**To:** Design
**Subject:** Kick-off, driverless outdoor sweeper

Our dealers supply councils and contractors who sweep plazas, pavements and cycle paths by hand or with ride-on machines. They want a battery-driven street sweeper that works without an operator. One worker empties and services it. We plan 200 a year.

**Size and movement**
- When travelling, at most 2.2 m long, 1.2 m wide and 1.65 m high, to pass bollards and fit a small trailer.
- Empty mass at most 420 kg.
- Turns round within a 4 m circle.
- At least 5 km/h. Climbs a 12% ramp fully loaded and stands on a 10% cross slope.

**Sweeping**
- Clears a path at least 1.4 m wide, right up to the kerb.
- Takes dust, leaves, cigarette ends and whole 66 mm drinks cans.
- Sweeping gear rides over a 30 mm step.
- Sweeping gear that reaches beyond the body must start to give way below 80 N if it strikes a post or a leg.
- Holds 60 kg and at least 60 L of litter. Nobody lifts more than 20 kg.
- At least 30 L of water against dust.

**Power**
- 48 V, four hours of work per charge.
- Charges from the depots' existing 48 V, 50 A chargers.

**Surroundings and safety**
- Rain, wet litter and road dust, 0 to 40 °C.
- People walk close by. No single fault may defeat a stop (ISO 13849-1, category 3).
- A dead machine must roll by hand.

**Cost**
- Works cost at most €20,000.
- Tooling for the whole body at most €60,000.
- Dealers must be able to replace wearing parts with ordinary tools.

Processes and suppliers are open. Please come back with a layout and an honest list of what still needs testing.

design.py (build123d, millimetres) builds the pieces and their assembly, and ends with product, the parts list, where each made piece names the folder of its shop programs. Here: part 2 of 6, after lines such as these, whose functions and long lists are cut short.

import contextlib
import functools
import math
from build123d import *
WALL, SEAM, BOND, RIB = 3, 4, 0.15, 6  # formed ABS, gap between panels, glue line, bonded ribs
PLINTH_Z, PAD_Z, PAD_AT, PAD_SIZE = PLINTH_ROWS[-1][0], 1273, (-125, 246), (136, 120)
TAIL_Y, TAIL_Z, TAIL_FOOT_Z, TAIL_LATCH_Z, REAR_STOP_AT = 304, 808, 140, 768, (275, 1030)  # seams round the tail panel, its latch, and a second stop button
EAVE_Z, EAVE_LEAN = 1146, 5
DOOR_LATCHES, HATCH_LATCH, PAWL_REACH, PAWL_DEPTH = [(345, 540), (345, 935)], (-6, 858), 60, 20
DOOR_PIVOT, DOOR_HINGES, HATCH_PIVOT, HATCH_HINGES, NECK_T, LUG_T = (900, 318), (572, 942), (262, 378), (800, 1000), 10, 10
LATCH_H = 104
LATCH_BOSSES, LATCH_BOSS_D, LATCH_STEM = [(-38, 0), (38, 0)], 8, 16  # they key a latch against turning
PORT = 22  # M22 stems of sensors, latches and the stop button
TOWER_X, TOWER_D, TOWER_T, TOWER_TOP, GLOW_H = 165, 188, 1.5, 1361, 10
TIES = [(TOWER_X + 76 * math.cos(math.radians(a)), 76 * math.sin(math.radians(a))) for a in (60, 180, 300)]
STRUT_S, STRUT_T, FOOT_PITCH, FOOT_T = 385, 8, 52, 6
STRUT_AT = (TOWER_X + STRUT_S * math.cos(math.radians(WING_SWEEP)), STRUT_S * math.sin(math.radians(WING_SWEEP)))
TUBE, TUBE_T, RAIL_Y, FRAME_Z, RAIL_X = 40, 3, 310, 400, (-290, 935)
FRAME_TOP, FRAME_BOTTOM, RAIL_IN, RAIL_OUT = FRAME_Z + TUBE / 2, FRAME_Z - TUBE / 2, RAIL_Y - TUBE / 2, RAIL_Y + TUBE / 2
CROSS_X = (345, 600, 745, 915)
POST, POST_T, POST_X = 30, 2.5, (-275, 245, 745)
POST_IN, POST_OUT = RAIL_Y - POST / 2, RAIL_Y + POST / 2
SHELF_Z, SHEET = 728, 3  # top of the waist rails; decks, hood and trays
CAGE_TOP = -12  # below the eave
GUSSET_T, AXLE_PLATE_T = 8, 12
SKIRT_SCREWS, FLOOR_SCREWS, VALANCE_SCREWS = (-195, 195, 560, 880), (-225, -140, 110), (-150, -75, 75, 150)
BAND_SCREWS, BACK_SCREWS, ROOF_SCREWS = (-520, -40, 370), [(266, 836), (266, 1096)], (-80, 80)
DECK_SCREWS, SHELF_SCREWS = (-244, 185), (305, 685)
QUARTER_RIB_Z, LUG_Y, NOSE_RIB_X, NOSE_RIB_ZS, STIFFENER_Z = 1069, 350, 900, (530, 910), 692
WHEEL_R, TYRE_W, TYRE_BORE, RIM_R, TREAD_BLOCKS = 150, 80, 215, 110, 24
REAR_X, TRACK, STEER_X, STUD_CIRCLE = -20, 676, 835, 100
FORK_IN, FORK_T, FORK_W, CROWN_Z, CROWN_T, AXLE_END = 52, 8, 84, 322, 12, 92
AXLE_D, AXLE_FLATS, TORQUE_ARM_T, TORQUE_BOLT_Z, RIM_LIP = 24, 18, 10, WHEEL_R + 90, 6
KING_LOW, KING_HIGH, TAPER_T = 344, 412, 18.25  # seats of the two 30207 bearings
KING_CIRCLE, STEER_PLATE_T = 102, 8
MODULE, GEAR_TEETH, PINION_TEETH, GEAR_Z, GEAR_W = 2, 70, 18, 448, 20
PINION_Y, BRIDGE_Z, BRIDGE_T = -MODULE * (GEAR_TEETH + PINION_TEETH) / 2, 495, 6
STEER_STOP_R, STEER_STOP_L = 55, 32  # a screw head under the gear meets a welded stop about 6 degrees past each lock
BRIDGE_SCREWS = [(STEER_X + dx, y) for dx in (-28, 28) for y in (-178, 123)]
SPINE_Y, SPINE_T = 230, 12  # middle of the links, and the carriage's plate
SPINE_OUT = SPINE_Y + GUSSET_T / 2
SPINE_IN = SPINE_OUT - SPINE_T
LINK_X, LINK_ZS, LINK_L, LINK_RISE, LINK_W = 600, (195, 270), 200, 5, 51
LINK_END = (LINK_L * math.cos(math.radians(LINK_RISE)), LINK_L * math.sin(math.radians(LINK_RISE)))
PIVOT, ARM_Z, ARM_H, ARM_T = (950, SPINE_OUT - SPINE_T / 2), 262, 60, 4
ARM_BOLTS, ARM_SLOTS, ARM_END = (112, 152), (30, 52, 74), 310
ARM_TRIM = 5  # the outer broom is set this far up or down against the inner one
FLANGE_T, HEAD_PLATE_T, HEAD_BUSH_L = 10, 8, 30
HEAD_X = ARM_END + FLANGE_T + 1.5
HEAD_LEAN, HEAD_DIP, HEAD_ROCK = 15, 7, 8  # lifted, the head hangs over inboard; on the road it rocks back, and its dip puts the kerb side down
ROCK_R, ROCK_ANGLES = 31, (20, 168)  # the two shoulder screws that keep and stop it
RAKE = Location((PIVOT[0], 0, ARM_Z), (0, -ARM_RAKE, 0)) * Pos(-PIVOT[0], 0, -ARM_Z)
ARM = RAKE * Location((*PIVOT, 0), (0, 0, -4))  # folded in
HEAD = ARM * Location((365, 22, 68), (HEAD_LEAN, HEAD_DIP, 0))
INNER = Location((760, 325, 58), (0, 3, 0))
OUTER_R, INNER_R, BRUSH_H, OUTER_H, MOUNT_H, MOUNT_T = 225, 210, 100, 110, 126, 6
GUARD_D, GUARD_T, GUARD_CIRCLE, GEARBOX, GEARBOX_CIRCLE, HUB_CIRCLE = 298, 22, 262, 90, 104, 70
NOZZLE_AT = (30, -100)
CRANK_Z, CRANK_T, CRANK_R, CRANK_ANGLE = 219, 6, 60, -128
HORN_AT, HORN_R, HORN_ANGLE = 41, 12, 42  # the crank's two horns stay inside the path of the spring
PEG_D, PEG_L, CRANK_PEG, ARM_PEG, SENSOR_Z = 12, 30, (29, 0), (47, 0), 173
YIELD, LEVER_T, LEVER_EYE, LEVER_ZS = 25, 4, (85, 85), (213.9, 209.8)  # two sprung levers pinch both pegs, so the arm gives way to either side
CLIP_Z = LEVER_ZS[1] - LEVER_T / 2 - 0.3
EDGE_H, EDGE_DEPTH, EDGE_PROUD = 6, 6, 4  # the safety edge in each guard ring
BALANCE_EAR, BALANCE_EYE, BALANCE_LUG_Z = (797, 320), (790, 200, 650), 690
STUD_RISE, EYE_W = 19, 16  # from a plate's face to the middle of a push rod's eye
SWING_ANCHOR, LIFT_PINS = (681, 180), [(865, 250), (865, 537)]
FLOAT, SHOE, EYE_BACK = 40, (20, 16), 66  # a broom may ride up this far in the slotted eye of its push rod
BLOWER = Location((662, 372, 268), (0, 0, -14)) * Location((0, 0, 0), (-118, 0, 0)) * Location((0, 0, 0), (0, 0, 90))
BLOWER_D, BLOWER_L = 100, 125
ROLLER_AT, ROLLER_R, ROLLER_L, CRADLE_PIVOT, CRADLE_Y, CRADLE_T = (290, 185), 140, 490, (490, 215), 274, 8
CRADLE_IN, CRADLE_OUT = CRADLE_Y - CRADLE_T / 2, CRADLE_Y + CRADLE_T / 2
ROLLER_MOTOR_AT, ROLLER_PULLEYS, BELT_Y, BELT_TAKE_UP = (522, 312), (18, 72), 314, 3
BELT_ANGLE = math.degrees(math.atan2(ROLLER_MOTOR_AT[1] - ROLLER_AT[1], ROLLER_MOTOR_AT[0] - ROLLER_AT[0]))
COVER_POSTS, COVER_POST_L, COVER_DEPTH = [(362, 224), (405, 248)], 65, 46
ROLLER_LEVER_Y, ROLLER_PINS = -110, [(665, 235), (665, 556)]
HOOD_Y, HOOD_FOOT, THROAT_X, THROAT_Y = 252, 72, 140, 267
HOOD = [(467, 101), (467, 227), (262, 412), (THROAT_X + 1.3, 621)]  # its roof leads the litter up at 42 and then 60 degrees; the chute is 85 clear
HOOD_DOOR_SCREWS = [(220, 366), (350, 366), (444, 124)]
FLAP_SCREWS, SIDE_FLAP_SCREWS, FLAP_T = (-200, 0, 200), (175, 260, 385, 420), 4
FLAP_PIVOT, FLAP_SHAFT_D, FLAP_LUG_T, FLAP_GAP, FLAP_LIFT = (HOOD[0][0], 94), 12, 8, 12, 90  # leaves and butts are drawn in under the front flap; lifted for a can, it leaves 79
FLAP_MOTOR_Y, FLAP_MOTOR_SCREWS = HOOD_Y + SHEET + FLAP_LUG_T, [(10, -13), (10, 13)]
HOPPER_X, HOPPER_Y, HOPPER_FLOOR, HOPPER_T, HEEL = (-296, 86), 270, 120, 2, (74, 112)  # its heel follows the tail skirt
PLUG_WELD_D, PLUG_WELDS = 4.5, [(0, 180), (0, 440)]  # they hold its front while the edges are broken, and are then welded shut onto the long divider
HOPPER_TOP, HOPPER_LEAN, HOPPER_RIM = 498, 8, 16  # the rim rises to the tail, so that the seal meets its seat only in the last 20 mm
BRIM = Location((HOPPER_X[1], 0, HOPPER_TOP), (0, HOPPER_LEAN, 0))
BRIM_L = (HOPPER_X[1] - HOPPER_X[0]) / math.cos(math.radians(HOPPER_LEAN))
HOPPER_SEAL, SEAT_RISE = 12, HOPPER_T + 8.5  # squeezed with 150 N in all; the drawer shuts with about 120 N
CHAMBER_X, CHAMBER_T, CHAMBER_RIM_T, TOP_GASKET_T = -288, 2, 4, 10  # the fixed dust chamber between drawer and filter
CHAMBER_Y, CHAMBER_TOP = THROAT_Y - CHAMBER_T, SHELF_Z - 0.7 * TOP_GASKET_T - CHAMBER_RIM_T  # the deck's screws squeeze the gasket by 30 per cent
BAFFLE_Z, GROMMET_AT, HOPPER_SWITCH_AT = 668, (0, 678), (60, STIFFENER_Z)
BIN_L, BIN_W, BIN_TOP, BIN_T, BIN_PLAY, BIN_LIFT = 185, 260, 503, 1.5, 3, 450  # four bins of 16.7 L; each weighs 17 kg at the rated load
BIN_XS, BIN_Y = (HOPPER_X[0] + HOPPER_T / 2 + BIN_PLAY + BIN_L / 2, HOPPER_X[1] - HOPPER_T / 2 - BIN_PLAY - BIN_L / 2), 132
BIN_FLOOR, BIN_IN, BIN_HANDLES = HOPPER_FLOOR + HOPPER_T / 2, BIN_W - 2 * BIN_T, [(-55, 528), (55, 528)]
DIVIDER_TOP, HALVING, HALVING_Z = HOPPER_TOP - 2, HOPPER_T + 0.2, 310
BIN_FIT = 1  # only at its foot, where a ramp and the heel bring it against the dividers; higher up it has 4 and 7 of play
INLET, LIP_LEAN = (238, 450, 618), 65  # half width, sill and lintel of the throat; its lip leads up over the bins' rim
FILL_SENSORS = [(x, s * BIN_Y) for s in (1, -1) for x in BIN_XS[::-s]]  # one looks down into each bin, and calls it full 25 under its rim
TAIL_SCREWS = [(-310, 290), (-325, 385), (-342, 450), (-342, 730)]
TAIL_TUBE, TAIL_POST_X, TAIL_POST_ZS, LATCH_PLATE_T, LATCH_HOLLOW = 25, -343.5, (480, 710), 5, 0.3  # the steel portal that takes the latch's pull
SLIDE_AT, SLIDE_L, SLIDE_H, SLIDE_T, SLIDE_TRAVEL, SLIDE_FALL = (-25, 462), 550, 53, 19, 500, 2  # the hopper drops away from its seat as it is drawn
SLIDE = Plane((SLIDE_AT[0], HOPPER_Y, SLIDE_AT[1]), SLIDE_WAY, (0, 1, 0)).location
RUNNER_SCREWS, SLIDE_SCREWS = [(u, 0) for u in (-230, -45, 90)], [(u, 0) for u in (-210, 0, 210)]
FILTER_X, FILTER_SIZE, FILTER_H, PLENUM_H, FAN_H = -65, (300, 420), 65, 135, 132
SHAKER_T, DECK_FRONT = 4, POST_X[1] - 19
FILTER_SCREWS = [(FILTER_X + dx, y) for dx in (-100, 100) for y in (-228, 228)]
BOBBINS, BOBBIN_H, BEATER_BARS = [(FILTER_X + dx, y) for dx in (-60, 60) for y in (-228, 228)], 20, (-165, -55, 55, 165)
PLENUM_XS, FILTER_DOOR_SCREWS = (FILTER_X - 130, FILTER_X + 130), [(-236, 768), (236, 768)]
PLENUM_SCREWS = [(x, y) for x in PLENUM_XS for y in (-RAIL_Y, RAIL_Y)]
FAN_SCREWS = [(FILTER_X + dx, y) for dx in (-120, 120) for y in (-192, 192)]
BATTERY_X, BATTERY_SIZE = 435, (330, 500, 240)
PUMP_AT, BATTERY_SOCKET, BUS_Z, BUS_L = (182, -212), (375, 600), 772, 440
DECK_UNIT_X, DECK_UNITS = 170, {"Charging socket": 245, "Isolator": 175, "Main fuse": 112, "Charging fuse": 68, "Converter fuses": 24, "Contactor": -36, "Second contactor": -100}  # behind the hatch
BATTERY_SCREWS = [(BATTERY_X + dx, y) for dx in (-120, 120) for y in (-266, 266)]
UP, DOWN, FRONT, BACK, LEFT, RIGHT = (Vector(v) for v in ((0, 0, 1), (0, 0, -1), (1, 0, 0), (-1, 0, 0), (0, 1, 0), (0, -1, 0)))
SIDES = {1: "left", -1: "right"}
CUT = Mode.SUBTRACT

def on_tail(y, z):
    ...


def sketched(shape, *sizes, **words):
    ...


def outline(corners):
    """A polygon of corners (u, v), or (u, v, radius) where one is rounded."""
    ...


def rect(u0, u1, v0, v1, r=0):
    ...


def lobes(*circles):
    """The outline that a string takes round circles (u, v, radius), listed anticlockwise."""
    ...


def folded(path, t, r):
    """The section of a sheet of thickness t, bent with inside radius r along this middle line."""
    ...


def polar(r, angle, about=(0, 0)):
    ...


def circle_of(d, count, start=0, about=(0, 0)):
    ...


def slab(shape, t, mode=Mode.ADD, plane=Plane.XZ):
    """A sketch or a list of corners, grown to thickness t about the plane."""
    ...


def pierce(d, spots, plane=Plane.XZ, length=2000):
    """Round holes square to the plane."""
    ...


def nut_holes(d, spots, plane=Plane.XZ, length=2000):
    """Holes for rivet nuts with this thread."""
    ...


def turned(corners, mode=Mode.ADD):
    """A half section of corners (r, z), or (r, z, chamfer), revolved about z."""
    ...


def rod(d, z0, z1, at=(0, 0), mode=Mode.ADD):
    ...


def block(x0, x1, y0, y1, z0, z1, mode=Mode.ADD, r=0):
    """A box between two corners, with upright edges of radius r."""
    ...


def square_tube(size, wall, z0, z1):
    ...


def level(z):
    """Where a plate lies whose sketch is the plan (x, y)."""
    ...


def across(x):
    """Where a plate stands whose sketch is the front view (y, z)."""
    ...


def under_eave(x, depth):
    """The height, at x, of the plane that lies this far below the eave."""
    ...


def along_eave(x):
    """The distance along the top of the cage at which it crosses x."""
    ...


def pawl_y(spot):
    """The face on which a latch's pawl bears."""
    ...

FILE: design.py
# ================================================================ Frame and cage: one weldment
def wall_holes(d, zs, size, side):
    """Holes for rivet nuts in one wall of a tube that runs along z: the wall at +x or at -x."""
    nut_holes(d, [(0, z) for z in zs], Plane.YZ.offset(side * size / 2), 12)


def make_side_rail():
    with BuildPart() as part:
        square_tube(TUBE, TUBE_T, *RAIL_X)
        wall_holes(5, SKIRT_SCREWS, TUBE, 1)
        nut_holes(5, [(0, x) for x in FLOOR_SCREWS])
    return part.part


def make_cross_tube():
    with BuildPart() as part:
        square_tube(TUBE, TUBE_T, -RAIL_IN, RAIL_IN)
    return part.part


def make_front_tube():
    with BuildPart() as part:
        square_tube(TUBE, TUBE_T, -RAIL_IN, RAIL_IN)
        wall_holes(5, VALANCE_SCREWS, TUBE, 1)
    return part.part


def post(x):
    """Mitred to the slope of the top rail; z is the height over the floor."""
    square_tube(POST, POST_T, FRAME_TOP, 1200)
    split(bisect_by=Plane(Location((0, 0, under_eave(x, POST - CAGE_TOP)), (0, EAVE_LEAN, 0))), keep=Keep.BOTTOM)


def make_rear_post():
    with BuildPart() as part:
        post(POST_X[0])
    return part.part


def make_middle_post():
    with BuildPart() as part:
        post(POST_X[1])
    return part.part


def make_front_post():
    with BuildPart() as part:
        post(POST_X[2])
        nut_holes(5, [(0, z) for z in NOSE_RIB_ZS])
    return part.part


def waist_rail(bay, screws):
    with BuildPart() as part:
        square_tube(POST, POST_T, POST_X[bay] + POST / 2, POST_X[bay + 1] - POST / 2)
        wall_holes(5, screws, POST, -1)
    return part.part


def make_rear_waist_rail():
    return waist_rail(0, DECK_SCREWS + PLENUM_XS)


def make_front_waist_rail():
    return waist_rail(1, SHELF_SCREWS)


def make_top_rail():
    with BuildPart() as part:
        square_tube(POST, POST_T, along_eave(POST_X[0]) - 16, along_eave(POST_X[2]) + 22)
        wall_holes(5, BAND_SCREWS, POST, -1)
    return part.part


def make_top_tube():
    with BuildPart() as part:
        square_tube(POST, POST_T, -POST_IN, POST_IN)
    return part.part


def make_front_top_tube():
    with BuildPart() as part:
        square_tube(POST, POST_T, -POST_IN, POST_IN)
        wall_holes(5, ROOF_SCREWS, POST, 1)
    return part.part


def stub(x, top):
    """An upright on a top tube, with a mitred foot."""
    with BuildPart() as part:
        square_tube(25, 2, 1100, top)
        split(bisect_by=Plane(Location((0, 0, under_eave(x, -CAGE_TOP)), (0, EAVE_LEAN, 0))), keep=Keep.TOP)
    return part.part


def make_mast():
    return stub(TOWER_X, PLINTH_Z - WALL - 6)


def make_strut_post():
    return stub(STRUT_AT[0], PAD_Z - WALL - 6)


def make_mast_plate():
    with BuildPart() as part:
        slab(sketched(Circle, 90), 6)
        pierce(6, [(x - TOWER_X, y) for x, y in TIES])
        pierce(24.5, [(-35, 0)])
    return part.part


def make_strut_seat():
    with BuildPart() as part:
        slab(sketched(RectangleRounded, FOOT_PITCH + 22, 36, 6), 6)
        pierce(6, [(-FOOT_PITCH / 2, 0), (FOOT_PITCH / 2, 0)])
    return part.part


def unit_screws(centre, length, along):
    """The two screws in the ears of a bought box of this length."""
    return [(centre[0] + k * along[0] * (length / 2 + 7), centre[1] + k * along[1] * (length / 2 + 7)) for k in (-1, 1)]


def make_battery_deck():
    with BuildPart() as part:
        slab(rect(BATTERY_X - BATTERY_SIZE[0] / 2, CROSS_X[1] + 10, 8 - RAIL_IN, RAIL_IN - 8, 5), SHEET)
        nut_holes(6, BATTERY_SCREWS)
    return part.part


def make_steering_plate():
    with BuildPart() as part:
        slab(rect(CROSS_X[2] - 14, CROSS_X[3] + 12, -194, 139, 8), STEER_PLATE_T)
        pierce(86.6, [(STEER_X, 0)])
        pierce(8, circle_of(KING_CIRCLE, 4, 45, (STEER_X, 0)))
        pierce(6, BRIDGE_SCREWS)
    return part.part


def make_steering_stop():
    with BuildPart() as part:
        slab(rect(STEER_X - STEER_STOP_L, STEER_X, FRAME_TOP + STEER_PLATE_T, GEAR_Z - 2), GUSSET_T)
    return part.part


def make_axle_plate():
    with BuildPart() as part:
        slab([(REAR_X - 100, FRAME_TOP - 6), (REAR_X - 38, WHEEL_R - 36, 25), (REAR_X + 38, WHEEL_R - 36, 25), (REAR_X + 100, FRAME_TOP - 6)], AXLE_PLATE_T)
        pierce(30.3, [(REAR_X, WHEEL_R)])
    return part.part


def make_stub_axle():
    with BuildPart() as part:  # seats for two 6205 bearings, groove for DIN 471 25
        turned([(0, -9), (15, -9, 1), (15, 0), (22, 0), (22, 6, 1), (16, 6), (16, 14), (12.5, 14), (12.5, 74), (11.95, 74), (11.95, 75.3), (12.5, 75.3), (12.5, 80, 1), (0, 80)])
    return part.part


def make_link_hanger():
    with BuildPart() as part:
        square_tube(TUBE, TUBE_T, LINK_ZS[0] - 24, FRAME_BOTTOM)
        pierce(28.25, [(0, z) for z in LINK_ZS])
    return part.part


def make_pin_boss():
    with BuildPart() as part:  # for two flanged bushes 12 x 14
        turned([(7, -20, 0.5), (14, -20, 0.5), (14, 20, 0.5), (7, 20, 0.5)])
    return part.part


def make_pivot_sleeve():
    with BuildPart() as part:  # for two flanged bushes 20 x 23
        turned([(11.5, -24, 0.5), (20, -24, 1), (20, 24, 1), (11.5, 24, 0.5)])
    return part.part


def make_rod_stud():
    eye = STUD_RISE + EYE_W / 2
    with BuildPart() as part:  # carries a push rod's eye; groove for DIN 6799 9
        turned([(0, -5), (6, -5, 0.5), (6, 0), (10, 0), (10, STUD_RISE - EYE_W / 2 - 0.5, 0.5), (5.95, STUD_RISE - EYE_W / 2 - 0.5), (5.95, eye + 0.5), (4.5, eye + 0.5), (4.5, eye + 1.7), (5.95, eye + 1.7), (5.95, eye + 4, 0.6), (0, eye + 4)])
    return part.part


def gusset(foot0, foot1, z, pin):
    with BuildPart() as part:
        slab(lobes((foot0 + 2, z + 2, 2), (foot1 - 2, z + 2, 2), (*pin, 17)), GUSSET_T)
        pierce(12.2, [pin])
    return part.part


def make_lift_gusset():
    return gusset(CROSS_X[3] - 30, CROSS_X[3] + 16, FRAME_TOP, LIFT_PINS[1])


def make_roller_gusset():
    return gusset(CROSS_X[2] - 24, CROSS_X[2] + 35, FRAME_TOP + STEER_PLATE_T, ROLLER_PINS[1])


def make_roller_hanger():
    with BuildPart() as part:
        slab(lobes((372, FRAME_TOP - 10, 4), (*CRADLE_PIVOT, 20), (408, FRAME_TOP - 10, 4)), 8)
        pierce(12, [CRADLE_PIVOT])
    return part.part


BLOWER_BOLTS = (18, 48)  # along the duct
BLOWER_SIDE = Location((*tuple(BLOWER.position)[:2], 0), (0, 0, -14)) * across(-BLOWER_D / 2 - 7)


def make_blower_bracket():
    bolts = [(BLOWER_SIDE.inverse() * BLOWER * Pos(0, 0, z)).position for z in BLOWER_BOLTS]
    with BuildPart() as part:
        slab([(-90, FRAME_BOTTOM), (-90, 340, 15), (2, 248, 15), (48, 224, 10), (62, 250, 10), (-64, FRAME_BOTTOM)], 6)
        pierce(6.6, [(b.X, b.Z) for b in bolts])
    return part.part


def make_door_lug():
    x = POST_X[2] + POST / 2
    with BuildPart() as part:
        slab([(x, POST_IN + 3), (DOOR_PIVOT[0] + 11, DOOR_PIVOT[1] - 12, 8), (DOOR_PIVOT[0] + 11, DOOR_PIVOT[1] + 10, 8), (x, POST_OUT - 3)], LUG_T)
        pierce(6, [DOOR_PIVOT])
    return part.part


def make_balance_lug():
    (x, y, _), rear, front = BALANCE_EYE, POST_X[2] - 11, POST_X[2] + 11
    with BuildPart() as part:
        slab([(rear, POST_IN), (rear, y - 14, 20), (x + 14, y - 14, 10), (x + 14, y + 14, 10), (front + 12, y + 14, 10), (front, POST_IN)], LUG_T)
        pierce(9, [(x, y)])
    return part.part


def post_lug(x, y, d, t):
    with BuildPart() as part:
        slab(lobes((-11, POST_OUT + 1, 1), (11, POST_OUT + 1, 1), (x, y, 11)), t)
        pierce(d, [(x, y)])
    return part.part


def make_hatch_lug():
    return post_lug(HATCH_PIVOT[0] - POST_X[1], HATCH_PIVOT[1], 6, LUG_T)


def make_rib_lug():
    return post_lug(0, LUG_Y, 5, 6)


BACK_HOLLOW = 0.4  # the back panel's curve over a bracket


def bracket_place(spot):
    """A plan view at a screw of the back panel, square to the panel's lean."""
    seat = Plane(on_tail(*spot))
    ahead = -Vector(seat.z_dir.X, 0, seat.z_dir.Z).normalized()
    return Plane((seat.origin.X, 0, seat.origin.Z), ahead, ahead.cross(LEFT)).location * level(0)


def back_bracket(spot):
    """An angle from the inside of the rear post to the inside of the back panel."""
    seat = Plane(bracket_place(spot).inverse() * on_tail(*spot))
    middle = seat.origin - seat.z_dir * (WALL + BACK_HOLLOW + SHEET / 2)
    outward, y = Vector(seat.z_dir.Z, 0, -seat.z_dir.X), POST_IN - SHEET / 2
    tip, corner = middle - outward * 16, middle + outward * ((y - middle.Z) / outward.Z)
    with BuildPart() as part:
        slab(folded([(tip.X, tip.Z), (corner.X, y), (85, y)], SHEET, 4), 36)
        nut_holes(6, [(0, 0)], seat, 24)
    return part.part


def make_lower_back_bracket():
    return back_bracket(BACK_SCREWS[0])


def make_upper_back_bracket():
    return back_bracket(BACK_SCREWS[1])


def keeper(spot):
    """A hook on the middle post: the pawl closes behind its finger, and the door shuts against it."""
    x, y, tip = POST_X[1], pawl_y(spot), spot[0] - PAWL_REACH + 14
    with BuildPart() as part:
        slab([(x - 12, POST_OUT), (x + 12, POST_OUT), (x + 30, y, 4), (tip, y), (tip, y + 10, 2), (x + 4, y + 10, 6)], 6)
    return part.part


def make_lower_keeper():
    return keeper(DOOR_LATCHES[0])


def make_upper_keeper():
    return keeper(DOOR_LATCHES[1])


# ---- Roller hood
CROSS_FLAP_Z, SIDE_FLAP_Z = 85, 69  # the rear and side flaps skim the road


def make_hood():
    with BuildPart() as part:
        slab(folded(HOOD, SHEET, 4), 2 * HOOD_Y)
    return part.part


def make_hood_side():
    front, (x, z) = HOOD[0][0] + SHEET / 2, FLAP_PIVOT
    ear = [(x + 15, HOOD_FOOT, 6), (x + 15, z + 15, 6), (front, z + 15)]
    roof = [(u + 4, v + 4) for u, v in HOOD[2:]]
    with BuildPart() as part:  # the roller passes through its arch
        slab([(THROAT_X, 331), (344, 331, 40), (434, 250, 40), (434, HOOD_FOOT), *ear, (front, 245), (364, 356), (364, FRAME_BOTTOM), (305, FRAME_BOTTOM), *roof, (THROAT_X, roof[-1][1])], SHEET)
        nut_holes(5, HOOD_DOOR_SCREWS)
        pierce(15, [FLAP_PIVOT])
    return part.part


def make_hood_door():
    x, z = ROLLER_AT
    with BuildPart() as part:
        slab([(THROAT_X + 1, SIDE_FLAP_Z - 10), (454.5, SIDE_FLAP_Z - 10, 8), (454.5, 150), (440, 255), (364, 378), (THROAT_X + 1, 378)], SHEET)
        slab([(x - 20, z + 22, 14), (x - 12, 130, 40), (x + 20, 82, 12), (x + 58, 82, 12), (x + 30, 145, 40), (x + 18, z + 22, 14)], 10, CUT)  # the shaft's way down as the bristles wear
        pierce(5.5, HOOD_DOOR_SCREWS + [(u, SIDE_FLAP_Z) for u in SIDE_FLAP_SCREWS])
    return part.part


def make_throat_plate():
    with BuildPart() as part:  # its two tabs tie the side rails
        slab([(-THROAT_Y, 70, 4), (THROAT_Y, 70, 4), (THROAT_Y, CHAMBER_TOP), (-THROAT_Y, CHAMBER_TOP)], SHEET)
        slab(rect(-RAIL_IN, RAIL_IN, FRAME_BOTTOM + 4, FRAME_TOP - 4), SHEET)
        slab(rect(-INLET[0], *INLET, 10), 10, CUT)
        pierce(5.5, [(y, CROSS_FLAP_Z) for y in FLAP_SCREWS])
        pierce(24, [GROMMET_AT])
    return part.part


SEAT_EDGE = (BRIM * Pos(HOPPER_RIM + 2, 0, SEAT_RISE + SHEET)).position
LIP, LIP_L = Location(SEAT_EDGE, (0, LIP_LEAN, 0)), (THROAT_X - SHEET - SEAT_EDGE.X - SHEET * math.sin(math.radians(LIP_LEAN))) / math.cos(math.radians(LIP_LEAN))


def make_throat_lip():
    with BuildPart() as part:
        slab(rect(0, LIP_L, -CHAMBER_Y, CHAMBER_Y), SHEET)
    return part.part


# ---- Dust chamber
def brim_z(x, rise=0):
    """The height, at x, of the plane that lies this far over the top of the drawer's walls."""
    return HOPPER_TOP + (HOPPER_X[1] - x) * math.tan(math.radians(HOPPER_LEAN)) + rise / math.cos(math.radians(HOPPER_LEAN))


def make_chamber_seat():
    with BuildPart() as part:  # both cross bars reach back past the place where the seal first touches
        slab(rect(-BRIM_L - 31, HOPPER_RIM + 2, -HOPPER_Y - HOPPER_RIM, HOPPER_Y + HOPPER_RIM, 4), SHEET)
        slab(rect(8 - BRIM_L, -13, -CHAMBER_Y, CHAMBER_Y, 2), 10, CUT)
    return part.part


def make_chamber_side():
    rear, front = CHAMBER_X - CHAMBER_T, THROAT_X - SHEET
    with BuildPart() as part:
        slab([(rear, brim_z(rear, SEAT_RISE + SHEET)), (SEAT_EDGE.X, SEAT_EDGE.Z), (SEAT_EDGE.X + 2, HOPPER_TOP), (front, INLET[1] - 8), (front, CHAMBER_TOP), (rear, CHAMBER_TOP)], CHAMBER_T)
    return part.part


def make_chamber_back():
    with BuildPart() as part:
        slab(rect(-CHAMBER_Y, CHAMBER_Y, brim_z(CHAMBER_X - CHAMBER_T, SEAT_RISE + SHEET), CHAMBER_TOP), CHAMBER_T)
        pierce(PORT + 0.5, [HOPPER_SWITCH_AT])
    return part.part


def chamber_mouth(grown=0, front=106):
    return rect(CHAMBER_X + 6 - grown, front + grown, 6 - CHAMBER_Y - grown, CHAMBER_Y - 6 + grown, 6)


def make_chamber_rim():
    with BuildPart() as part:
        slab(chamber_mouth(HOPPER_RIM, THROAT_X - HOPPER_RIM), CHAMBER_RIM_T)
        slab(chamber_mouth(), 10, CUT)
    return part.part


def make_hopper_baffle():
    with BuildPart() as part:  # turns the litter toward the rear bins, and keeps it off filter and sensors
        slab(folded([(THROAT_X - SHEET - 0.5, INLET[2] + 4), (105, 640), (35, 640), (20, BAFFLE_Z), (CHAMBER_X, BAFFLE_Z)], CHAMBER_T, 3), 2 * CHAMBER_Y)
        for x in range(CHAMBER_X + 10, 0, 30):
            for y0, y1 in ((10 - CHAMBER_Y, -BIN_Y - 22), (22 - BIN_Y, BIN_Y - 22), (BIN_Y + 22, CHAMBER_Y - 10)):
                slab(rect(x, x + 20, y0, y1, 4), 10, CUT, Plane.XY.offset(BAFFLE_Z))
        pierce(PORT + 0.5, FILL_SENSORS, Plane.XY)
    return part.part


def slide_holes(spots):
    pierce(6.6, spots, Plane(SLIDE))


def make_slide_plate():
    with BuildPart() as part:
        slab(rect(POST_X[0] - POST / 2 + 4, POST_X[1] + POST / 2 - 4, SLIDE_AT[1] - 25, SLIDE_AT[1] + 25, 4), POST_IN - HOPPER_Y - SLIDE_T)
        slide_holes(SLIDE_SCREWS)
    return part.part


def strip(u0, u1, z0, z1, t, holes):
    with BuildPart() as part:
        slab(rect(u0, u1, z0, z1, 3), t)
        pierce(5.5, holes)
    return part.part


def make_cross_flap():
    return strip(-HOOD_Y, HOOD_Y, -82, 12, FLAP_T, [(y, 0) for y in FLAP_SCREWS])


def make_cross_flap_strip():
    return strip(10 - HOOD_Y, HOOD_Y - 10, -10, 10, 2, [(y, 0) for y in FLAP_SCREWS])


def make_front_flap():
    return strip(2 - HOOD_Y, HOOD_Y - 2, FLAP_GAP - FLAP_PIVOT[1], 10, FLAP_T, [(y, 0) for y in FLAP_SCREWS])


def make_flap_lug():
    with BuildPart() as part:
        slab(lobes((0, 0, 12), *[(*screw, 6.5) for screw in FLAP_MOTOR_SCREWS]), FLAP_LUG_T)
        pierce(14, [(0, 0)])
        pierce(4, FLAP_MOTOR_SCREWS)
    return part.part


def make_flap_shaft():
    with BuildPart() as part:
        rod(FLAP_SHAFT_D - 0.04, -FLAP_MOTOR_Y - 3, FLAP_MOTOR_Y + 34)
        pierce(5, [(0, y) for y in FLAP_SCREWS], Plane.YZ)
    return part.part


def make_side_flap():
    return strip(THROAT_X + 10, HOOD[0][0] - 6, 4 - SIDE_FLAP_Z, 12, FLAP_T, [(x, 0) for x in SIDE_FLAP_SCREWS])


def make_side_flap_strip():
    return strip(THROAT_X + 15, 440, -10, 10, 2, [(x, 0) for x in SIDE_FLAP_SCREWS])


# ================================================================ Steering and wheels
def make_fork_leg():
    top = CROWN_Z - CROWN_T
    with BuildPart() as part:
        slab([(-26, WHEEL_R - 26, 6), (26, WHEEL_R - 26, 6), (FORK_W / 2, 260), (FORK_W / 2, top), (-FORK_W / 2, top), (-FORK_W / 2, 260)], FORK_T)
        slab(rect(-AXLE_FLATS / 2 - 0.15, AXLE_FLATS / 2 + 0.15, 100, WHEEL_R + AXLE_D / 2 + 0.1, 2), 20, CUT)  # drop-out for the axle's flats
        pierce(10, [(0, TORQUE_BOLT_Z)])
    return part.part


def make_torque_arm():
    with BuildSketch() as eye:
        with Locations((0, WHEEL_R)):
            Circle(AXLE_D / 2 + 0.2)
            Rectangle(AXLE_FLATS + 0.2, 2 * AXLE_D, mode=Mode.INTERSECT)
        fillet(eye.vertices(), 1)
    with BuildPart() as part:  # a closed eye on the axle's flats: 310 MPa at the motor's peak torque
        slab(lobes((0, WHEEL_R, 25), (0, TORQUE_BOLT_Z, 16)), TORQUE_ARM_T)
        slab(eye.sketch, 20, CUT)
        pierce(10.5, [(0, TORQUE_BOLT_Z)])
    return part.part


def make_fork_crown():
    with BuildPart() as part:
        slab(sketched(RectangleRounded, FORK_W + 8, 2 * (FORK_IN + FORK_T + 4), 6), CROWN_T)
        pierce(30.4, [(0, 0)])
    return part.part


KEY_Z, KEY_L, NUT_Z = 449, 28, GEAR_Z + GEAR_W


def make_kingpin():
    with BuildPart() as part:  # seats for two 30207 bearings, a 45 mm seal, a KMK7 nut and the encoder
        turned([(0, CROWN_Z - 7), (15, CROWN_Z - 7, 1), (15, CROWN_Z), (29, CROWN_Z), (29, CROWN_Z + 6, 1), (22.5, CROWN_Z + 6), (22.5, KING_LOW, 1), (17.51, KING_LOW), (17.51, KING_HIGH + TAPER_T), (17.5, KING_HIGH + TAPER_T + 2),
                (17.5, NUT_Z - 4), (16.2, NUT_Z - 4), (16.2, NUT_Z - 1), (17.5, NUT_Z - 1), (17.5, NUT_Z + 14, 1.2), (10, NUT_Z + 14), (10, BRIDGE_Z + 34, 1), (0, BRIDGE_Z + 34)])
        extrude(Plane.YZ.offset(12.5) * Pos(0, KEY_Z) * sketched(SlotOverall, KEY_L, 10, rotation=90), 10, mode=CUT)
    return part.part


def make_kingpin_housing():
    low, top = KING_LOW + TAPER_T, FRAME_TOP + 23
    with BuildPart() as part:  # seats 72 N7 for two 30207 bearings
        turned([(35.99, 332, 1), (43, 332, 1), (43, FRAME_TOP - 10), (59.5, FRAME_TOP - 10, 1), (59.5, FRAME_TOP, 0.5), (43, FRAME_TOP), (43, top, 1), (35.99, top, 1), (35.99, KING_HIGH), (31, KING_HIGH), (31, low), (35.99, low)])
        pierce(9, circle_of(KING_CIRCLE, 4, 45), Plane.XY.offset(FRAME_TOP), 30)
    return part.part

def teeth(count):
    """Involute teeth, pressure angle 20, with 0.15 of backlash; one tooth lies on +x."""
    pitch = MODULE * count / 2
    base, root, tip = pitch * math.cos(math.radians(20)), pitch - 1.25 * MODULE, pitch + MODULE
    involute = lambda r: math.degrees(math.tan(a := math.acos(min(1, base / r))) - a)
    half = lambda r: 90 / count - math.degrees(0.075 / pitch) + involute(pitch) - involute(r)
    radii = [max(base, root) + (tip - max(base, root)) * k / 4 for k in range(5)]
    with BuildSketch() as sketch:
        with BuildLine():
            for a in (360 * k / count for k in range(count)):
                Spline(*[polar(r, a - half(r)) for r in radii])
                RadiusArc(polar(tip, a - half(tip)), polar(tip, a + half(tip)), -tip)
                Spline(*[polar(r, a + half(r)) for r in radii[::-1]])
                RadiusArc(polar(root, a + half(root)), polar(root, a + 360 / count - half(root)), -root)
                if base > root:
                    for side in (-1, 1):
                        Line(polar(root, a + side * half(root)), polar(base, a + side * half(root)))
        make_face()
    return sketch.sketch


GEAR_BLANK = [(17.54, KING_HIGH + TAPER_T, 0.5), (24, KING_HIGH + TAPER_T, 0.5), (24, GEAR_Z), (72, GEAR_Z), (72, NUT_Z), (17.54, NUT_Z, 0.5)]
PINION_BLANK = [(8, GEAR_Z - 2, 0.5), (20, GEAR_Z - 2), (20, NUT_Z + 2), (8, NUT_Z + 2, 0.5)]


def make_steering_gear():
    with BuildPart() as part:
        turned(GEAR_BLANK)
        extrude(Plane.XY.offset(GEAR_Z - 30) * teeth(GEAR_TEETH), 60, mode=Mode.INTERSECT)
        block(0, 20.8, -5, 5, 400, 500, CUT)
        pierce(10, [(STEER_STOP_R, 0)], Plane.XY)
    return part.part


def make_steering_pinion():
    with BuildPart() as part:
        turned(PINION_BLANK)
        extrude(Plane.XY.offset(GEAR_Z - 30) * teeth(PINION_TEETH), 60, mode=Mode.INTERSECT)
        block(0, 10.3, -2.5, 2.5, 400, 500, CUT)
    return part.part


def make_end_washer():
    with BuildPart() as part:
        slab(sketched(Circle, 12), SHEET)
        pierce(5.5, [(0, 0)])
    return part.part


def hat(y0, y1, foot, z0, z1, t, r):
    """A top-hat section: legs on the middle lines y0 and y1, feet on z0, crown under z1."""
    return folded([(y0 - foot, z0 + t / 2), (y0, z0 + t / 2), (y0, z1 - t / 2), (y1, z1 - t / 2), (y1, z0 + t / 2), (y1 + foot, z0 + t / 2)], t, r)


SERVO_SCREWS, ENCODER_SCREWS = circle_of(90, 4, 45, (0, PINION_Y)), [(-36, 0), (36, 0)]


def make_steering_bridge():
    with BuildPart() as part:
        slab(hat(-150, 95, 40, FRAME_TOP + STEER_PLATE_T, BRIDGE_Z, BRIDGE_T, BRIDGE_T), 90, plane=Plane.YZ)
        pierce(6.6, [(x - STEER_X, y) for x, y in BRIDGE_SCREWS], Plane.XY)
        pierce(50.3, [(0, PINION_Y)], Plane.XY)
        pierce(26, [(0, 0)], Plane.XY)
        pierce(6, SERVO_SCREWS, Plane.XY)
        pierce(4, ENCODER_SCREWS, Plane.XY)
    return part.part


def make_rear_hub():
    with BuildPart() as part:  # seats 52 N7 for two 6205 bearings; 4 x M10 on a 100 circle
        turned([(25.99, 12, 0.5), (34, 12, 1), (34, 32), (62, 32, 1), (62, 48, 0.5), (34, 48), (34, 76, 1), (25.99, 76, 0.5), (25.99, 59), (23, 59), (23, 29), (25.99, 29)])
        pierce(10, circle_of(STUD_CIRCLE, 4, 45), Plane.XY)
    return part.part


# ================================================================ Brush carriages and arms
CARRIAGE_PINS = [(LINK_X + LINK_END[0], z + LINK_END[1]) for z in LINK_ZS]


def make_lift_link():
    y = LINK_W / 2 - 2
    with BuildPart() as part:
        extrude(Plane.YZ.offset(-13) * folded([(-y, -13), (-y, 22), (y, 22), (y, -13)], 4, 4), LINK_L + 26)
        slab([(-13, -13, 12), (LINK_L + 13, -13, 12), (LINK_L + 13, 12, 12), (LINK_L - 40, 12), (LINK_L - 40, 30), (32, 30), (32, 12), (-13, 12, 12)], 80, Mode.INTERSECT)
        pierce(12, [(0, 0), (LINK_L, 0)])
    return part.part


def make_link_pin():
    grip = LINK_W + 0.5
    with BuildPart() as part:  # groove for DIN 6799 9
        turned([(0, 3), (9, 3, 0.5), (9, 0), (5.98, 0), (5.98, -grip), (4.5, -grip), (4.5, -grip - 1.2), (5.98, -grip - 1.2), (5.98, -grip - 4, 1), (0, -grip - 4)])
    return part.part


def make_float_eye():
    l, w = SHOE[0] / 2, SHOE[1] / 2 + 0.15
    with BuildPart() as part:
        slab(rect(-EYE_BACK, l + 10, -w - 10, w + 10, 4), EYE_W)
        slab(rect(-l - FLOAT, l, -w, w, 1), 20, CUT)
        pierce(8, [(0, 0)], Plane.YZ.offset(-EYE_BACK), 40)
    return part.part


def make_float_shoe():
    with BuildPart() as part:
        slab(sketched(RectangleRounded, *SHOE, 5), EYE_W)
        pierce(12.1, [(0, 0)])
    return part.part


def make_carriage_spine():
    (x, low), (_, high) = CARRIAGE_PINS
    raked = lambda u, v, r=0: (*tuple((RAKE * Pos(u, 0, v)).position)[::2], r)
    nose = [raked(840, SENSOR_Z - 6), raked(885, SENSOR_Z - 6, 3), raked(892, ARM_Z - 20, 10), raked(PIVOT[0] - 20, ARM_Z - 20), raked(PIVOT[0] - 20, ARM_Z + 20), raked(900, ARM_Z + 24)]
    with BuildPart() as part:
        slab([(x - 22, low - 22, 18), (x + 20, low - 22), (x + 26, 166), *nose, (x + 20, high + 22), (x - 22, high + 22, 18)], SPINE_T)
        slab(lobes((x, high, 20), (*BALANCE_EAR, 18)), SPINE_T)
        pierce(28.3, CARRIAGE_PINS)
        pierce(12.2, [LIFT_PINS[0], BALANCE_EAR])
    return part.part


BALANCE_ENDS = Vector(BALANCE_EAR[0], PIVOT[1], BALANCE_EAR[1]), Vector(BALANCE_EYE)
BALANCE_WAY, BALANCE_HOOKS = (BALANCE_ENDS[1] - BALANCE_ENDS[0]).normalized(), (15.2, 13.5)  # from the middle of each eye to the coils
BALANCE_L = (BALANCE_ENDS[1] - BALANCE_ENDS[0]).length - sum(BALANCE_HOOKS)
BALANCE_D, BALANCE_WIRE, BALANCE_COILS = 31, 3.5, 51
BALANCE_STRETCH = 72  # 1.24 N/mm: at work it bears 150 of the carriage's 210 N, and leaves 60 N for two brooms; its eye bolt trims that as they wear


def make_balance_spring():
    with BuildPart() as part:
        turned(rect(BALANCE_D / 2 - BALANCE_WIRE, BALANCE_D / 2, 0, BALANCE_L))
    return part.part


SENSOR_SCREWS = unit_screws(PIVOT, 36, (1, 0))


def make_anchor_plate():
    x, y = SWING_ANCHOR
    with BuildPart() as part:
        slab([(x - 17, y - 16, 14), (850, y - 6, 30), (880, SPINE_IN), (828, SPINE_IN), (816, y + 16, 10), (x - 17, y + 16, 14)], 6)
        pierce(12.2, [SWING_ANCHOR])
    return part.part


def make_sensor_plate():
    x, y = PIVOT
    with BuildPart() as part:
        slab([(845, SPINE_IN - 20, 6), (x + 36, y - 20, 12), (x + 36, y + 20, 12), (900, y + 20, 10), (900, SPINE_IN), (845, SPINE_IN)], 6)
        pierce(4, SENSOR_SCREWS)
    return part.part


def gearbox_holes():
    pierce(34.5, [(0, 0)])
    pierce(6, circle_of(GEARBOX_CIRCLE, 4, 45))


def make_inner_brush_mount():
    spine = SPINE_OUT - INNER.position.Y
    with BuildPart() as part:
        slab([(-48, -48, 8), (48, -48, 10), (62, spine), (122, spine), (110, -20, 30), (48, 48, 8), (-48, 48, 8)], MOUNT_T)
        gearbox_holes()
    return part.part


def make_arm_channel():
    """Its own y stands upright, and its z points outboard."""
    y = (ARM_H - ARM_T) / 2
    with BuildPart() as part:
        extrude(Plane.YZ.offset(-20) * folded([(-y, 21), (-y, -22), (y, -22), (y, 21)], ARM_T, 4), ARM_BOLTS[1] + 38)
        slab([(-20, -30), (200, -30), (200, 21), (-20, 21, 18)], 80, Mode.INTERSECT)
        pierce(20, [(0, 0)])
        pierce(PEG_D + 0.2, [ARM_PEG])
        for x in ARM_BOLTS:
            slab(Pos(x, 0) * sketched(SlotOverall, 8.5 + 2 * ARM_TRIM, 8.5, rotation=90), 80, CUT, Plane.XY)
        for x in ARM_SLOTS:
            slab(rect(x - 6, x + 6, -13, 13, 4), 80, CUT, Plane.XY)
    return part.part


def make_pin_collar():
    with BuildPart() as part:
        turned([(10, -10, 0.3), (16, -10, 0.5), (16, 0), (10, 0, 0.3)])
        pierce(5, [(0, -5.5)], Plane.YZ.offset(-13), 12)
    return part.part


def make_swing_pin():
    clip = CLIP_Z - (ARM_Z + ARM_H / 2)
    with BuildPart() as part:  # groove for DIN 471 20; the sensor's magnet sits in its foot
        turned([(0, 2), (13, 2, 0.5), (13, 0), (9.98, 0), (9.98, clip), (9.5, clip), (9.5, clip - 1.3), (9.98, clip - 1.3), (9.98, clip - 5, 1), (3.05, clip - 5), (3.05, clip - 2), (0, clip - 2)])
    return part.part


def make_swing_crank():
    pin, play = polar(CRANK_R, CRANK_ANGLE), 0.3
    reach = YIELD - math.degrees(play / ARM_PEG[0])
    with BuildSketch() as slot:  # open to the rim; its ends stop the arm's peg
        SlotArc(Edge.make_three_point_arc(*[polar(ARM_PEG[0], a) for a in (-reach, 0, reach)]), PEG_D + 2 * play)
    with BuildPart() as part:
        slab(lobes((0, 0, 18), (*pin, 13), *[(*polar(HORN_AT, a), HORN_R) for a in (-HORN_ANGLE, 0, HORN_ANGLE)]), CRANK_T)
        slab(slot.sketch, 20, CUT)
        pierce(20, [(0, 0)])
        pierce(12.2, [pin])
        pierce(PEG_D + 0.2, [CRANK_PEG])
    return part.part


def make_peg():
    with BuildPart() as part:
        turned([(0, 0), (PEG_D / 2, 0, 0.5), (PEG_D / 2, PEG_L, 0.5), (0, PEG_L)])
    return part.part


def make_yield_lever():
    (x, y), edge = LEVER_EYE, PEG_D / 2
    with BuildPart() as part:
        slab(sketched(Circle, 18), LEVER_T)
        slab([(10, edge), (ARM_PEG[0] + 6, edge, 3), (x - 16, SPRING_L / 2, 2), (x + 12, SPRING_L / 2, 2), (x + 12, y + 12, 8), (x - 36, y + 12, 14), (26, 36, 14), (-6, 16)], LEVER_T)
        pierce(20.2, [(0, 0)])
        pierce(7, [LEVER_EYE])
    return part.part


SPRING_L = 2 * (LEVER_EYE[1] - 8)
SPRING_STRETCH = 26  # 260 N: the arm breaks away at 22 N m, 60 N at the head, and meets its stop at 38 N m, 920 N in the push rod


def make_yield_spring():
    with BuildPart() as part:
        turned(rect(8, 12, 0, SPRING_L))
    return part.part


def make_arm_tube():
    with BuildPart() as part:
        square_tube(40, 2, ARM_BOLTS[0] - 22, ARM_END)
        pierce(14.2, [(0, z) for z in ARM_BOLTS])
    return part.part


def make_bolt_sleeve():
    with BuildPart() as part:
        turned(rect(4.5, 7, -20, 20))
    return part.part


ROCK_SCREWS = [polar(ROCK_R, a, (0, ARM_Z)) for a in ROCK_ANGLES]


def make_arm_flange():
    travel = 2 * ROCK_R * math.sin(math.radians(HEAD_ROCK / 2))
    with BuildPart() as part:
        slab(rect(-44, 44, ARM_Z - 24, ARM_Z + 26, 10), FLANGE_T)
        pierce(32.3, [(0, ARM_Z)])
        for a in ROCK_ANGLES:
            slab(Pos(polar(ROCK_R, a - HEAD_ROCK / 2, (0, ARM_Z))) * sketched(SlotOverall, travel + 8.05, 8.4, rotation=a - HEAD_ROCK / 2 + 90), 20, CUT)
    return part.part


def make_head_sleeve():
    with BuildPart() as part:  # for a flanged bush 20 x 23
        turned([(11.5, -HEAD_BUSH_L, 0.5), (16, -HEAD_BUSH_L, 1), (16, 0, 0.5), (11.5, 0, 0.5)])
    return part.part


def make_head_pin():
    with BuildPart() as part:
        turned([(0, -HEAD_BUSH_L - 3), (9.98, -HEAD_BUSH_L - 3, 1), (9.98, HEAD_PLATE_T - 2, 0.5), (0, HEAD_PLATE_T - 2)])
    return part.part


def make_head_plate():
    disc = Plane(ARM.inverse() * HEAD * Pos(0, 0, MOUNT_H + MOUNT_T))
    foot = lambda y: (y, (disc.origin - Vector(HEAD_X, y)).dot(disc.z_dir) / disc.z_dir.Z)
    with BuildPart() as part:
        slab([foot(-40), foot(30), (40, ARM_Z - 10), (40, ARM_Z + 24, 8), (-40, ARM_Z + 24, 8)], HEAD_PLATE_T)
        pierce(20.2, [(0, ARM_Z)])
        pierce(6, ROCK_SCREWS)
    return part.part


GUARD_SCREWS = circle_of(GUARD_CIRCLE, 5)


def make_head_disc():
    with BuildPart() as part:
        slab(sketched(Circle, GUARD_D / 2 - 8), MOUNT_T)
        gearbox_holes()
        for a in (-25, 45, 115):  # windows
            slab([(*polar(76, a - 17), 8), (*polar(119, a - 22), 10), (*polar(124, a), 40), (*polar(119, a + 22), 10), (*polar(76, a + 17), 8)], 10, CUT)
        pierce(5.5, GUARD_SCREWS)
        pierce(6, [NOZZLE_AT])
    return part.part


def make_guard_ring():
    with BuildPart() as part:
        revolve(Plane.XZ * outline([(GUARD_D / 2 - 27, -GUARD_T), (GUARD_D / 2, -GUARD_T, 6), (GUARD_D / 2, 0, 6), (GUARD_D / 2 - 27, 0)]), Axis.Z)
        turned(rect(GUARD_D / 2 - EDGE_DEPTH, GUARD_D, -(GUARD_T + EDGE_H) / 2, -(GUARD_T - EDGE_H) / 2), CUT)
        pierce(5.5, GUARD_SCREWS, Plane.XY)
    return part.part


def make_brush_hub():
    with BuildPart() as part:
        turned([(7.5, -6, 0.5), (15, -6, 1), (15, 0), (44, 0, 0.5), (44, 9, 0.5), (17.5, 9), (17.5, 23, 0.5), (7.5, 23, 0.5)])
        pierce(6, circle_of(HUB_CIRCLE, 3, 60), Plane.XY)
        block(0, 9.8, -2.5, 2.5, -10, 30, CUT)
    return part.part


# ================================================================ Roller cradle
CRADLE_TUBE = (500, 158)
BEARING_PITCH = 71  # KFL004, 90 long
BEARING_SCREWS = [(ROLLER_AT[0] + k * BEARING_PITCH / 2, ROLLER_AT[1]) for k in (-1, 1)]
IDLER_SCREWS, MOTOR_SCREWS = [(474, 122), CRADLE_TUBE], circle_of(76, 4, 45 + BELT_ANGLE, ROLLER_MOTOR_AT)


def bearing_holes():
    pierce(30, [ROLLER_AT])
    pierce(8, BEARING_SCREWS)


def make_cradle_arm():
    with BuildPart() as part:  # stays clear of the roller, which comes out on this side
        slab(lobes((*IDLER_SCREWS[0], 16), (*CRADLE_TUBE, 22), (*CRADLE_PIVOT, 24)), CRADLE_T)
        pierce(28.3, [CRADLE_PIVOT])
        pierce(8, IDLER_SCREWS)
    return part.part


def make_idler_plate():
    with BuildPart() as part:
        slab(lobes((*BEARING_SCREWS[0], 15), (*ROLLER_AT, 30), *[(*screw, 16) for screw in IDLER_SCREWS], (*ROLLER_AT, 30)), CRADLE_T)
        bearing_holes()
        pierce(9, IDLER_SCREWS)
    return part.part


def make_motor_arm():
    with BuildPart() as part:
        slab(lobes((*BEARING_SCREWS[0], 15), (*ROLLER_AT, 30), (*CRADLE_TUBE, 22), (*ROLLER_MOTOR_AT, 51)), CRADLE_T)
        bearing_holes()
        pierce(28.3, [CRADLE_PIVOT])
        pierce(6, COVER_POSTS)
        for d, spot in ((50.3, ROLLER_MOTOR_AT), *[(6.6, screw) for screw in MOTOR_SCREWS]):  # the motor slides, to tighten the belt
            slab(Pos(spot) * sketched(SlotOverall, d + 2 * BELT_TAKE_UP, d, rotation=BELT_ANGLE), 20, CUT)
    return part.part


COVER_Y = CRADLE_OUT + COVER_POST_L + WALL


def cover_body(wall=0):
    with BuildPart() as part:
        extrude(Plane.XZ.offset(wall - COVER_Y) * lobes((*ROLLER_MOTOR_AT, 24 - 0.95 * wall), (*ROLLER_AT, 68 - 0.95 * wall)), 2 * COVER_DEPTH, dir=RIGHT, taper=-3)
        fillet(part.edges().group_by(Axis.Y)[-1], 9 - wall)
    return part.part


def make_belt_cover():
    outside, inside = cover_body(), cover_body(WALL)
    with BuildPart() as part:
        add(outside)
        add(inside, mode=CUT)
        split(bisect_by=Plane.XZ.offset(COVER_DEPTH - COVER_Y), keep=Keep.BOTTOM)
        pierce(8, COVER_POSTS)
    return part.part


def make_cradle_tube():
    with BuildPart() as part:
        turned(rect(12, 15, -CRADLE_IN, CRADLE_IN))
    return part.part


def make_cradle_lever():
    with BuildPart() as part:
        slab(lobes((*CRADLE_TUBE, 25), (*ROLLER_PINS[0], 16)), GUSSET_T)
        pierce(30.4, [CRADLE_TUBE])
        pierce(12.2, ROLLER_PINS[:1])
    return part.part


LUG_PIN_Y, PULLEY_PIN = ROLLER_L / 2 - 14, 14


def make_roller_shaft():
    with BuildPart() as part:  # slides into the 20 mm bearings and pulley
        rod(19.95, -CRADLE_OUT - CRADLE_T - 26, BELT_Y + 23)
        pierce(6.1, [(0, LUG_PIN_Y), (0, BELT_Y + PULLEY_PIN)], Plane.YZ)
    return part.part


PLUG = [(10.05, -30, 0.5), (34.8, -30, 2), (34.8, 0), (48, 0), (48, 5, 0.5)]


def make_roller_plug():
    with BuildPart() as part:  # its pin drives the slots in the roller's core
        turned([*PLUG, (10.05, 5, 0.5)])
        pierce(6.1, [(0, LUG_PIN_Y - ROLLER_L / 2)], Plane.YZ)
    return part.part


def make_idler_plug():
    neck = CRADLE_OUT + CRADLE_T + 1 - ROLLER_L / 2
    with BuildPart() as part:  # its neck bears on the bearing's inner ring
        turned([*PLUG, (14, 5), (14, neck, 0.5), (10.05, neck, 0.5)])
    return part.part


# ================================================================ Hopper, filter and fan
def heel(rear, floor, less=0):
    return [(rear + HEEL[0] - less, floor), (rear, floor + HEEL[1] * (1 - less / HEEL[0]))]


def make_hopper_wrap():
    rear, front = HOPPER_X
    with BuildPart() as part:
        slab(folded([(front - HOPPER_T / 2, HOPPER_FLOOR), *heel(rear, HOPPER_FLOOR), (rear, brim_z(rear + HOPPER_T / 2))], HOPPER_T, 4), 2 * (HOPPER_Y - HOPPER_T))
    return part.part


def make_hopper_front():
    with BuildPart() as part:
        slab(rect(HOPPER_T - HOPPER_Y, HOPPER_Y - HOPPER_T, HOPPER_FLOOR - HOPPER_T, brim_z(HOPPER_X[1] + HOPPER_T / 2)), HOPPER_T)
        pierce(PLUG_WELD_D, PLUG_WELDS)
    return part.part


def make_hopper_side():
    rear, front, floor = HOPPER_X[0] - HOPPER_T, HOPPER_X[1] + HOPPER_T / 2, HOPPER_FLOOR - HOPPER_T
    x0, x1, top = TAIL_POST_X - 10, TAIL_POST_X + TAIL_TUBE / 2, TAIL_SCREWS[-1][1] + 12  # the horn that carries the tail panel
    with BuildPart() as part:
        slab([*heel(rear, floor)[::-1], (front, floor), (front, brim_z(front)), (x1, brim_z(x1), 4), (x1, top, 4), (x0, top, 4), (x0, 430), (-322, 280)], HOPPER_T)
        slide_holes(RUNNER_SCREWS)
        nut_holes(4, TAIL_SCREWS)
    return part.part


def make_long_divider():
    rear, front, middle = HOPPER_X[0] + HOPPER_T / 2, HOPPER_X[1] - HOPPER_T / 2, sum(HOPPER_X) / 2
    with BuildPart() as part:  # halved into the cross divider; the two also stiffen the floor
        slab([(front, BIN_FLOOR), *heel(rear, BIN_FLOOR), (rear, DIVIDER_TOP), (front, DIVIDER_TOP)], HOPPER_T)
        slab(rect(middle - HALVING / 2, middle + HALVING / 2, HALVING_Z, BIN_TOP), 10, CUT)
        for x in BIN_XS:
            slab(rect(x - 50, x + 50, BIN_FLOOR + 70, DIVIDER_TOP - 35, 45), 10, CUT)
    return part.part


def make_cross_divider():
    with BuildPart() as part:
        slab(rect(HOPPER_T - HOPPER_Y, HOPPER_Y - HOPPER_T, BIN_FLOOR, DIVIDER_TOP), HOPPER_T)
        slab(rect(-HALVING / 2, HALVING / 2, 0, HALVING_Z), 10, CUT)
        for s in SIDES:
            slab(rect(s * BIN_Y - 90, s * BIN_Y + 90, BIN_FLOOR + 50, DIVIDER_TOP - 35, 60), 10, CUT)
    return part.part


def make_bin_ramp():
    wall, face = HOPPER_Y - HOPPER_T, BIN_Y + BIN_W / 2 + BIN_FIT
    with BuildPart() as part:
        slab([(face, BIN_FLOOR), (wall, BIN_FLOOR), (wall, BIN_FLOOR + 35), (face, BIN_FLOOR + 20)], SHEET)
    return part.part


def make_heel_gusset():
    front = HOPPER_X[1] - HOPPER_T / 2
    with BuildPart() as part:  # the front bins' heels stand against it
        slab([(front, BIN_FLOOR), (front, BIN_FLOOR + HEEL[1] - 0.5), (front - HEEL[0] + 0.3, BIN_FLOOR)], SHEET)
    return part.part


def make_tail_post():
    with BuildPart() as part:
        square_tube(TAIL_TUBE, 2, *TAIL_POST_ZS)
    return part.part


def make_tail_stiffener():
    half = HOPPER_Y - HOPPER_T - TAIL_TUBE
    with BuildPart() as part:
        square_tube(TAIL_TUBE, 2, -half, half)
    return part.part


def make_latch_plate():
    with BuildPart() as part:  # 300 N at the pawl stress it with 20 MPa
        slab(rect(-LATCH_H / 2, LATCH_H / 2, STIFFENER_Z - TAIL_LATCH_Z - 8, 22, 6), LATCH_PLATE_T)
        pierce(PORT + 0.5, [(0, 0)])
        pierce(LATCH_BOSS_D + 0.5, LATCH_BOSSES)
    return part.part


def make_bin_wrap():
    half, floor = (BIN_L - BIN_T) / 2, BIN_FLOOR + BIN_T / 2
    with BuildPart() as part:
        slab(folded([(half - BIN_T / 2, floor), *heel(-half, floor, BIN_PLAY - BIN_FIT / 2), (-half, BIN_TOP)], BIN_T, 3), BIN_IN)
    return part.part


def make_bin_wall():
    with BuildPart() as part:
        slab(rect(-BIN_IN / 2, BIN_IN / 2, BIN_FLOOR, BIN_TOP), BIN_T)
    return part.part


def make_bin_side():
    half, top = BIN_L / 2, BIN_HANDLES[0][1] + 15
    ear = [(half, BIN_TOP), (half - 12, BIN_TOP + 3, 6), (half - 20, top, 12)]
    with BuildPart() as part:  # smooth from foot to rim, so that nothing hooks as it is lifted
        slab([*heel(-half, BIN_FLOOR, BIN_PLAY - BIN_FIT)[::-1], (half, BIN_FLOOR), *ear, *[(-x, *rest) for x, *rest in ear[::-1]]], BIN_T)
    return part.part


def make_bin_handle():
    with BuildPart() as part:
        turned(rect(10.5, 12.5, -BIN_IN / 2, BIN_IN / 2))
    return part.part


def window(grown=0):
    return rect(FILTER_X - FILTER_SIZE[0] / 2 - grown, FILTER_X + FILTER_SIZE[0] / 2 + grown, -FILTER_SIZE[1] / 2 - grown, FILTER_SIZE[1] / 2 + grown, 12)


def brim(grown, r):
    """Round the inside of the drawer's walls."""
    out, y = grown - HOPPER_T / 2, HOPPER_Y - HOPPER_T + grown
    return rect(-BRIM_L - out, out, -y, y, r)


def make_hopper_lid():
    with BuildPart() as part:  # its window is flush with the walls
        slab(brim(HOPPER_RIM + 1, 4), HOPPER_T)
        slab(brim(0, 1), 10, CUT)
    return part.part


def make_top_gasket():
    with BuildPart() as part:
        slab(chamber_mouth(HOPPER_RIM), TOP_GASKET_T)
        slab(chamber_mouth(), 20, CUT)
    return part.part


DECK_UNIT_SCREWS = unit_screws(PUMP_AT, 130, (0, 1)) + [screw for y in DECK_UNITS.values() for screw in unit_screws((DECK_UNIT_X, y), 70, (1, 0))]


def make_filter_deck():
    rear, front = POST_X[0], DECK_FRONT
    pawl = (on_tail(0, TAIL_LATCH_Z) * Pos(SHELF_Z - TAIL_LATCH_Z, 0, -PAWL_DEPTH)).position.X - 0.2
    half = [(front, POST_OUT, 6), (rear + 19, POST_OUT, 4), (rear + 19, POST_IN - 4, 3), (CHAMBER_X - 14, POST_IN - 4, 4), (CHAMBER_X - 14, 200, 10), (pawl - 9, 120, 10)]
    with BuildPart() as part:
        slab(half + [(x, -y, r) for x, y, r in half[::-1]], SHEET)
        slab(window(), 10, CUT)
        slab(rect(pawl, pawl + 8, -PAWL_REACH, PAWL_REACH, 3), 10, CUT)  # keeps the hopper's latch
        pierce(5.5, [(x, s * RAIL_Y) for x in DECK_SCREWS + PLENUM_XS for s in SIDES])
        nut_holes(5, FILTER_SCREWS)
        nut_holes(4, DECK_UNIT_SCREWS)
    return part.part


SHAKER_SCREWS = unit_screws((FILTER_X, 0), 70, (1, 0))


def make_shaker_frame():
    with BuildPart() as part:  # holds the filter's rim down, and carries the beater's bobbins
        slab(rect(FILTER_X - 160, FILTER_X + 160, -238, 238, 10), SHAKER_T)
        slab(window(-1), 10, CUT)
        pierce(5.5, FILTER_SCREWS)
        pierce(4, BOBBINS)
    return part.part


def make_beater():
    """It lies on the tips of all pleats. With the motor it weighs 1.6 kg and swings at 24 Hz on its bobbins; 100 N at 50 Hz give it over 5 g."""
    low, high, reach = SHAKER_T / 2, 1.5 * SHAKER_T + BOBBIN_H, FILTER_SIZE[0] / 2 - 5
    (x0, _), (x1, y) = BOBBINS[0], BOBBINS[-1]
    with BuildPart() as part:
        for x in (x0, x1):
            slab(folded([(-y - 10, high), (28 - y, high), (28 - y, low), (y - 28, low), (y - 28, high), (y + 10, high)], SHAKER_T, 4), 20, plane=Plane.YZ.offset(x))
        for bar in BEATER_BARS:
            block(FILTER_X - reach, FILTER_X + reach, bar - 7, bar + 7, 0, SHAKER_T, r=4)
        block(x0, x1, -22, 22, 0, SHAKER_T)
        pierce(4.5, BOBBINS, Plane.XY)
        pierce(4, SHAKER_SCREWS, Plane.XY)
    return part.part


DECK_TOP = SHELF_Z + SHEET
PLENUM_TOP, PLENUM_L, PLENUM_Y, FAN_Y, SHAKER_LEAD = DECK_TOP + PLENUM_H, 324, 248, 168, (150, 830)
FAN_TOP = PLENUM_TOP + FAN_H


def make_plenum():
    with BuildPart() as part:
        slab(hat(-PLENUM_Y, PLENUM_Y, 74, DECK_TOP, PLENUM_TOP, SHEET, 4), PLENUM_L, plane=Plane.YZ.offset(FILTER_X))
        pierce(160, [(FILTER_X, 0)], Plane.XY)
        pierce(5.5, PLENUM_SCREWS, Plane.XY)
        nut_holes(5, FAN_SCREWS, Plane.XY)
    return part.part


def end_wall(y, z0, z1, holes=()):
    with BuildPart() as part:
        slab([(-y - 1.5, z0), (y + 1.5, z0), (y + 1.5, z1, 7), (-y - 1.5, z1, 7)], SHEET)
        if holes:
            pierce(24, holes)
    return part.part


def filter_slot(grown):
    y = FILTER_SIZE[1] / 2 + 10 + grown
    return rect(-y, y, DECK_TOP - 2 * grown, DECK_TOP + FILTER_H + grown, 3)
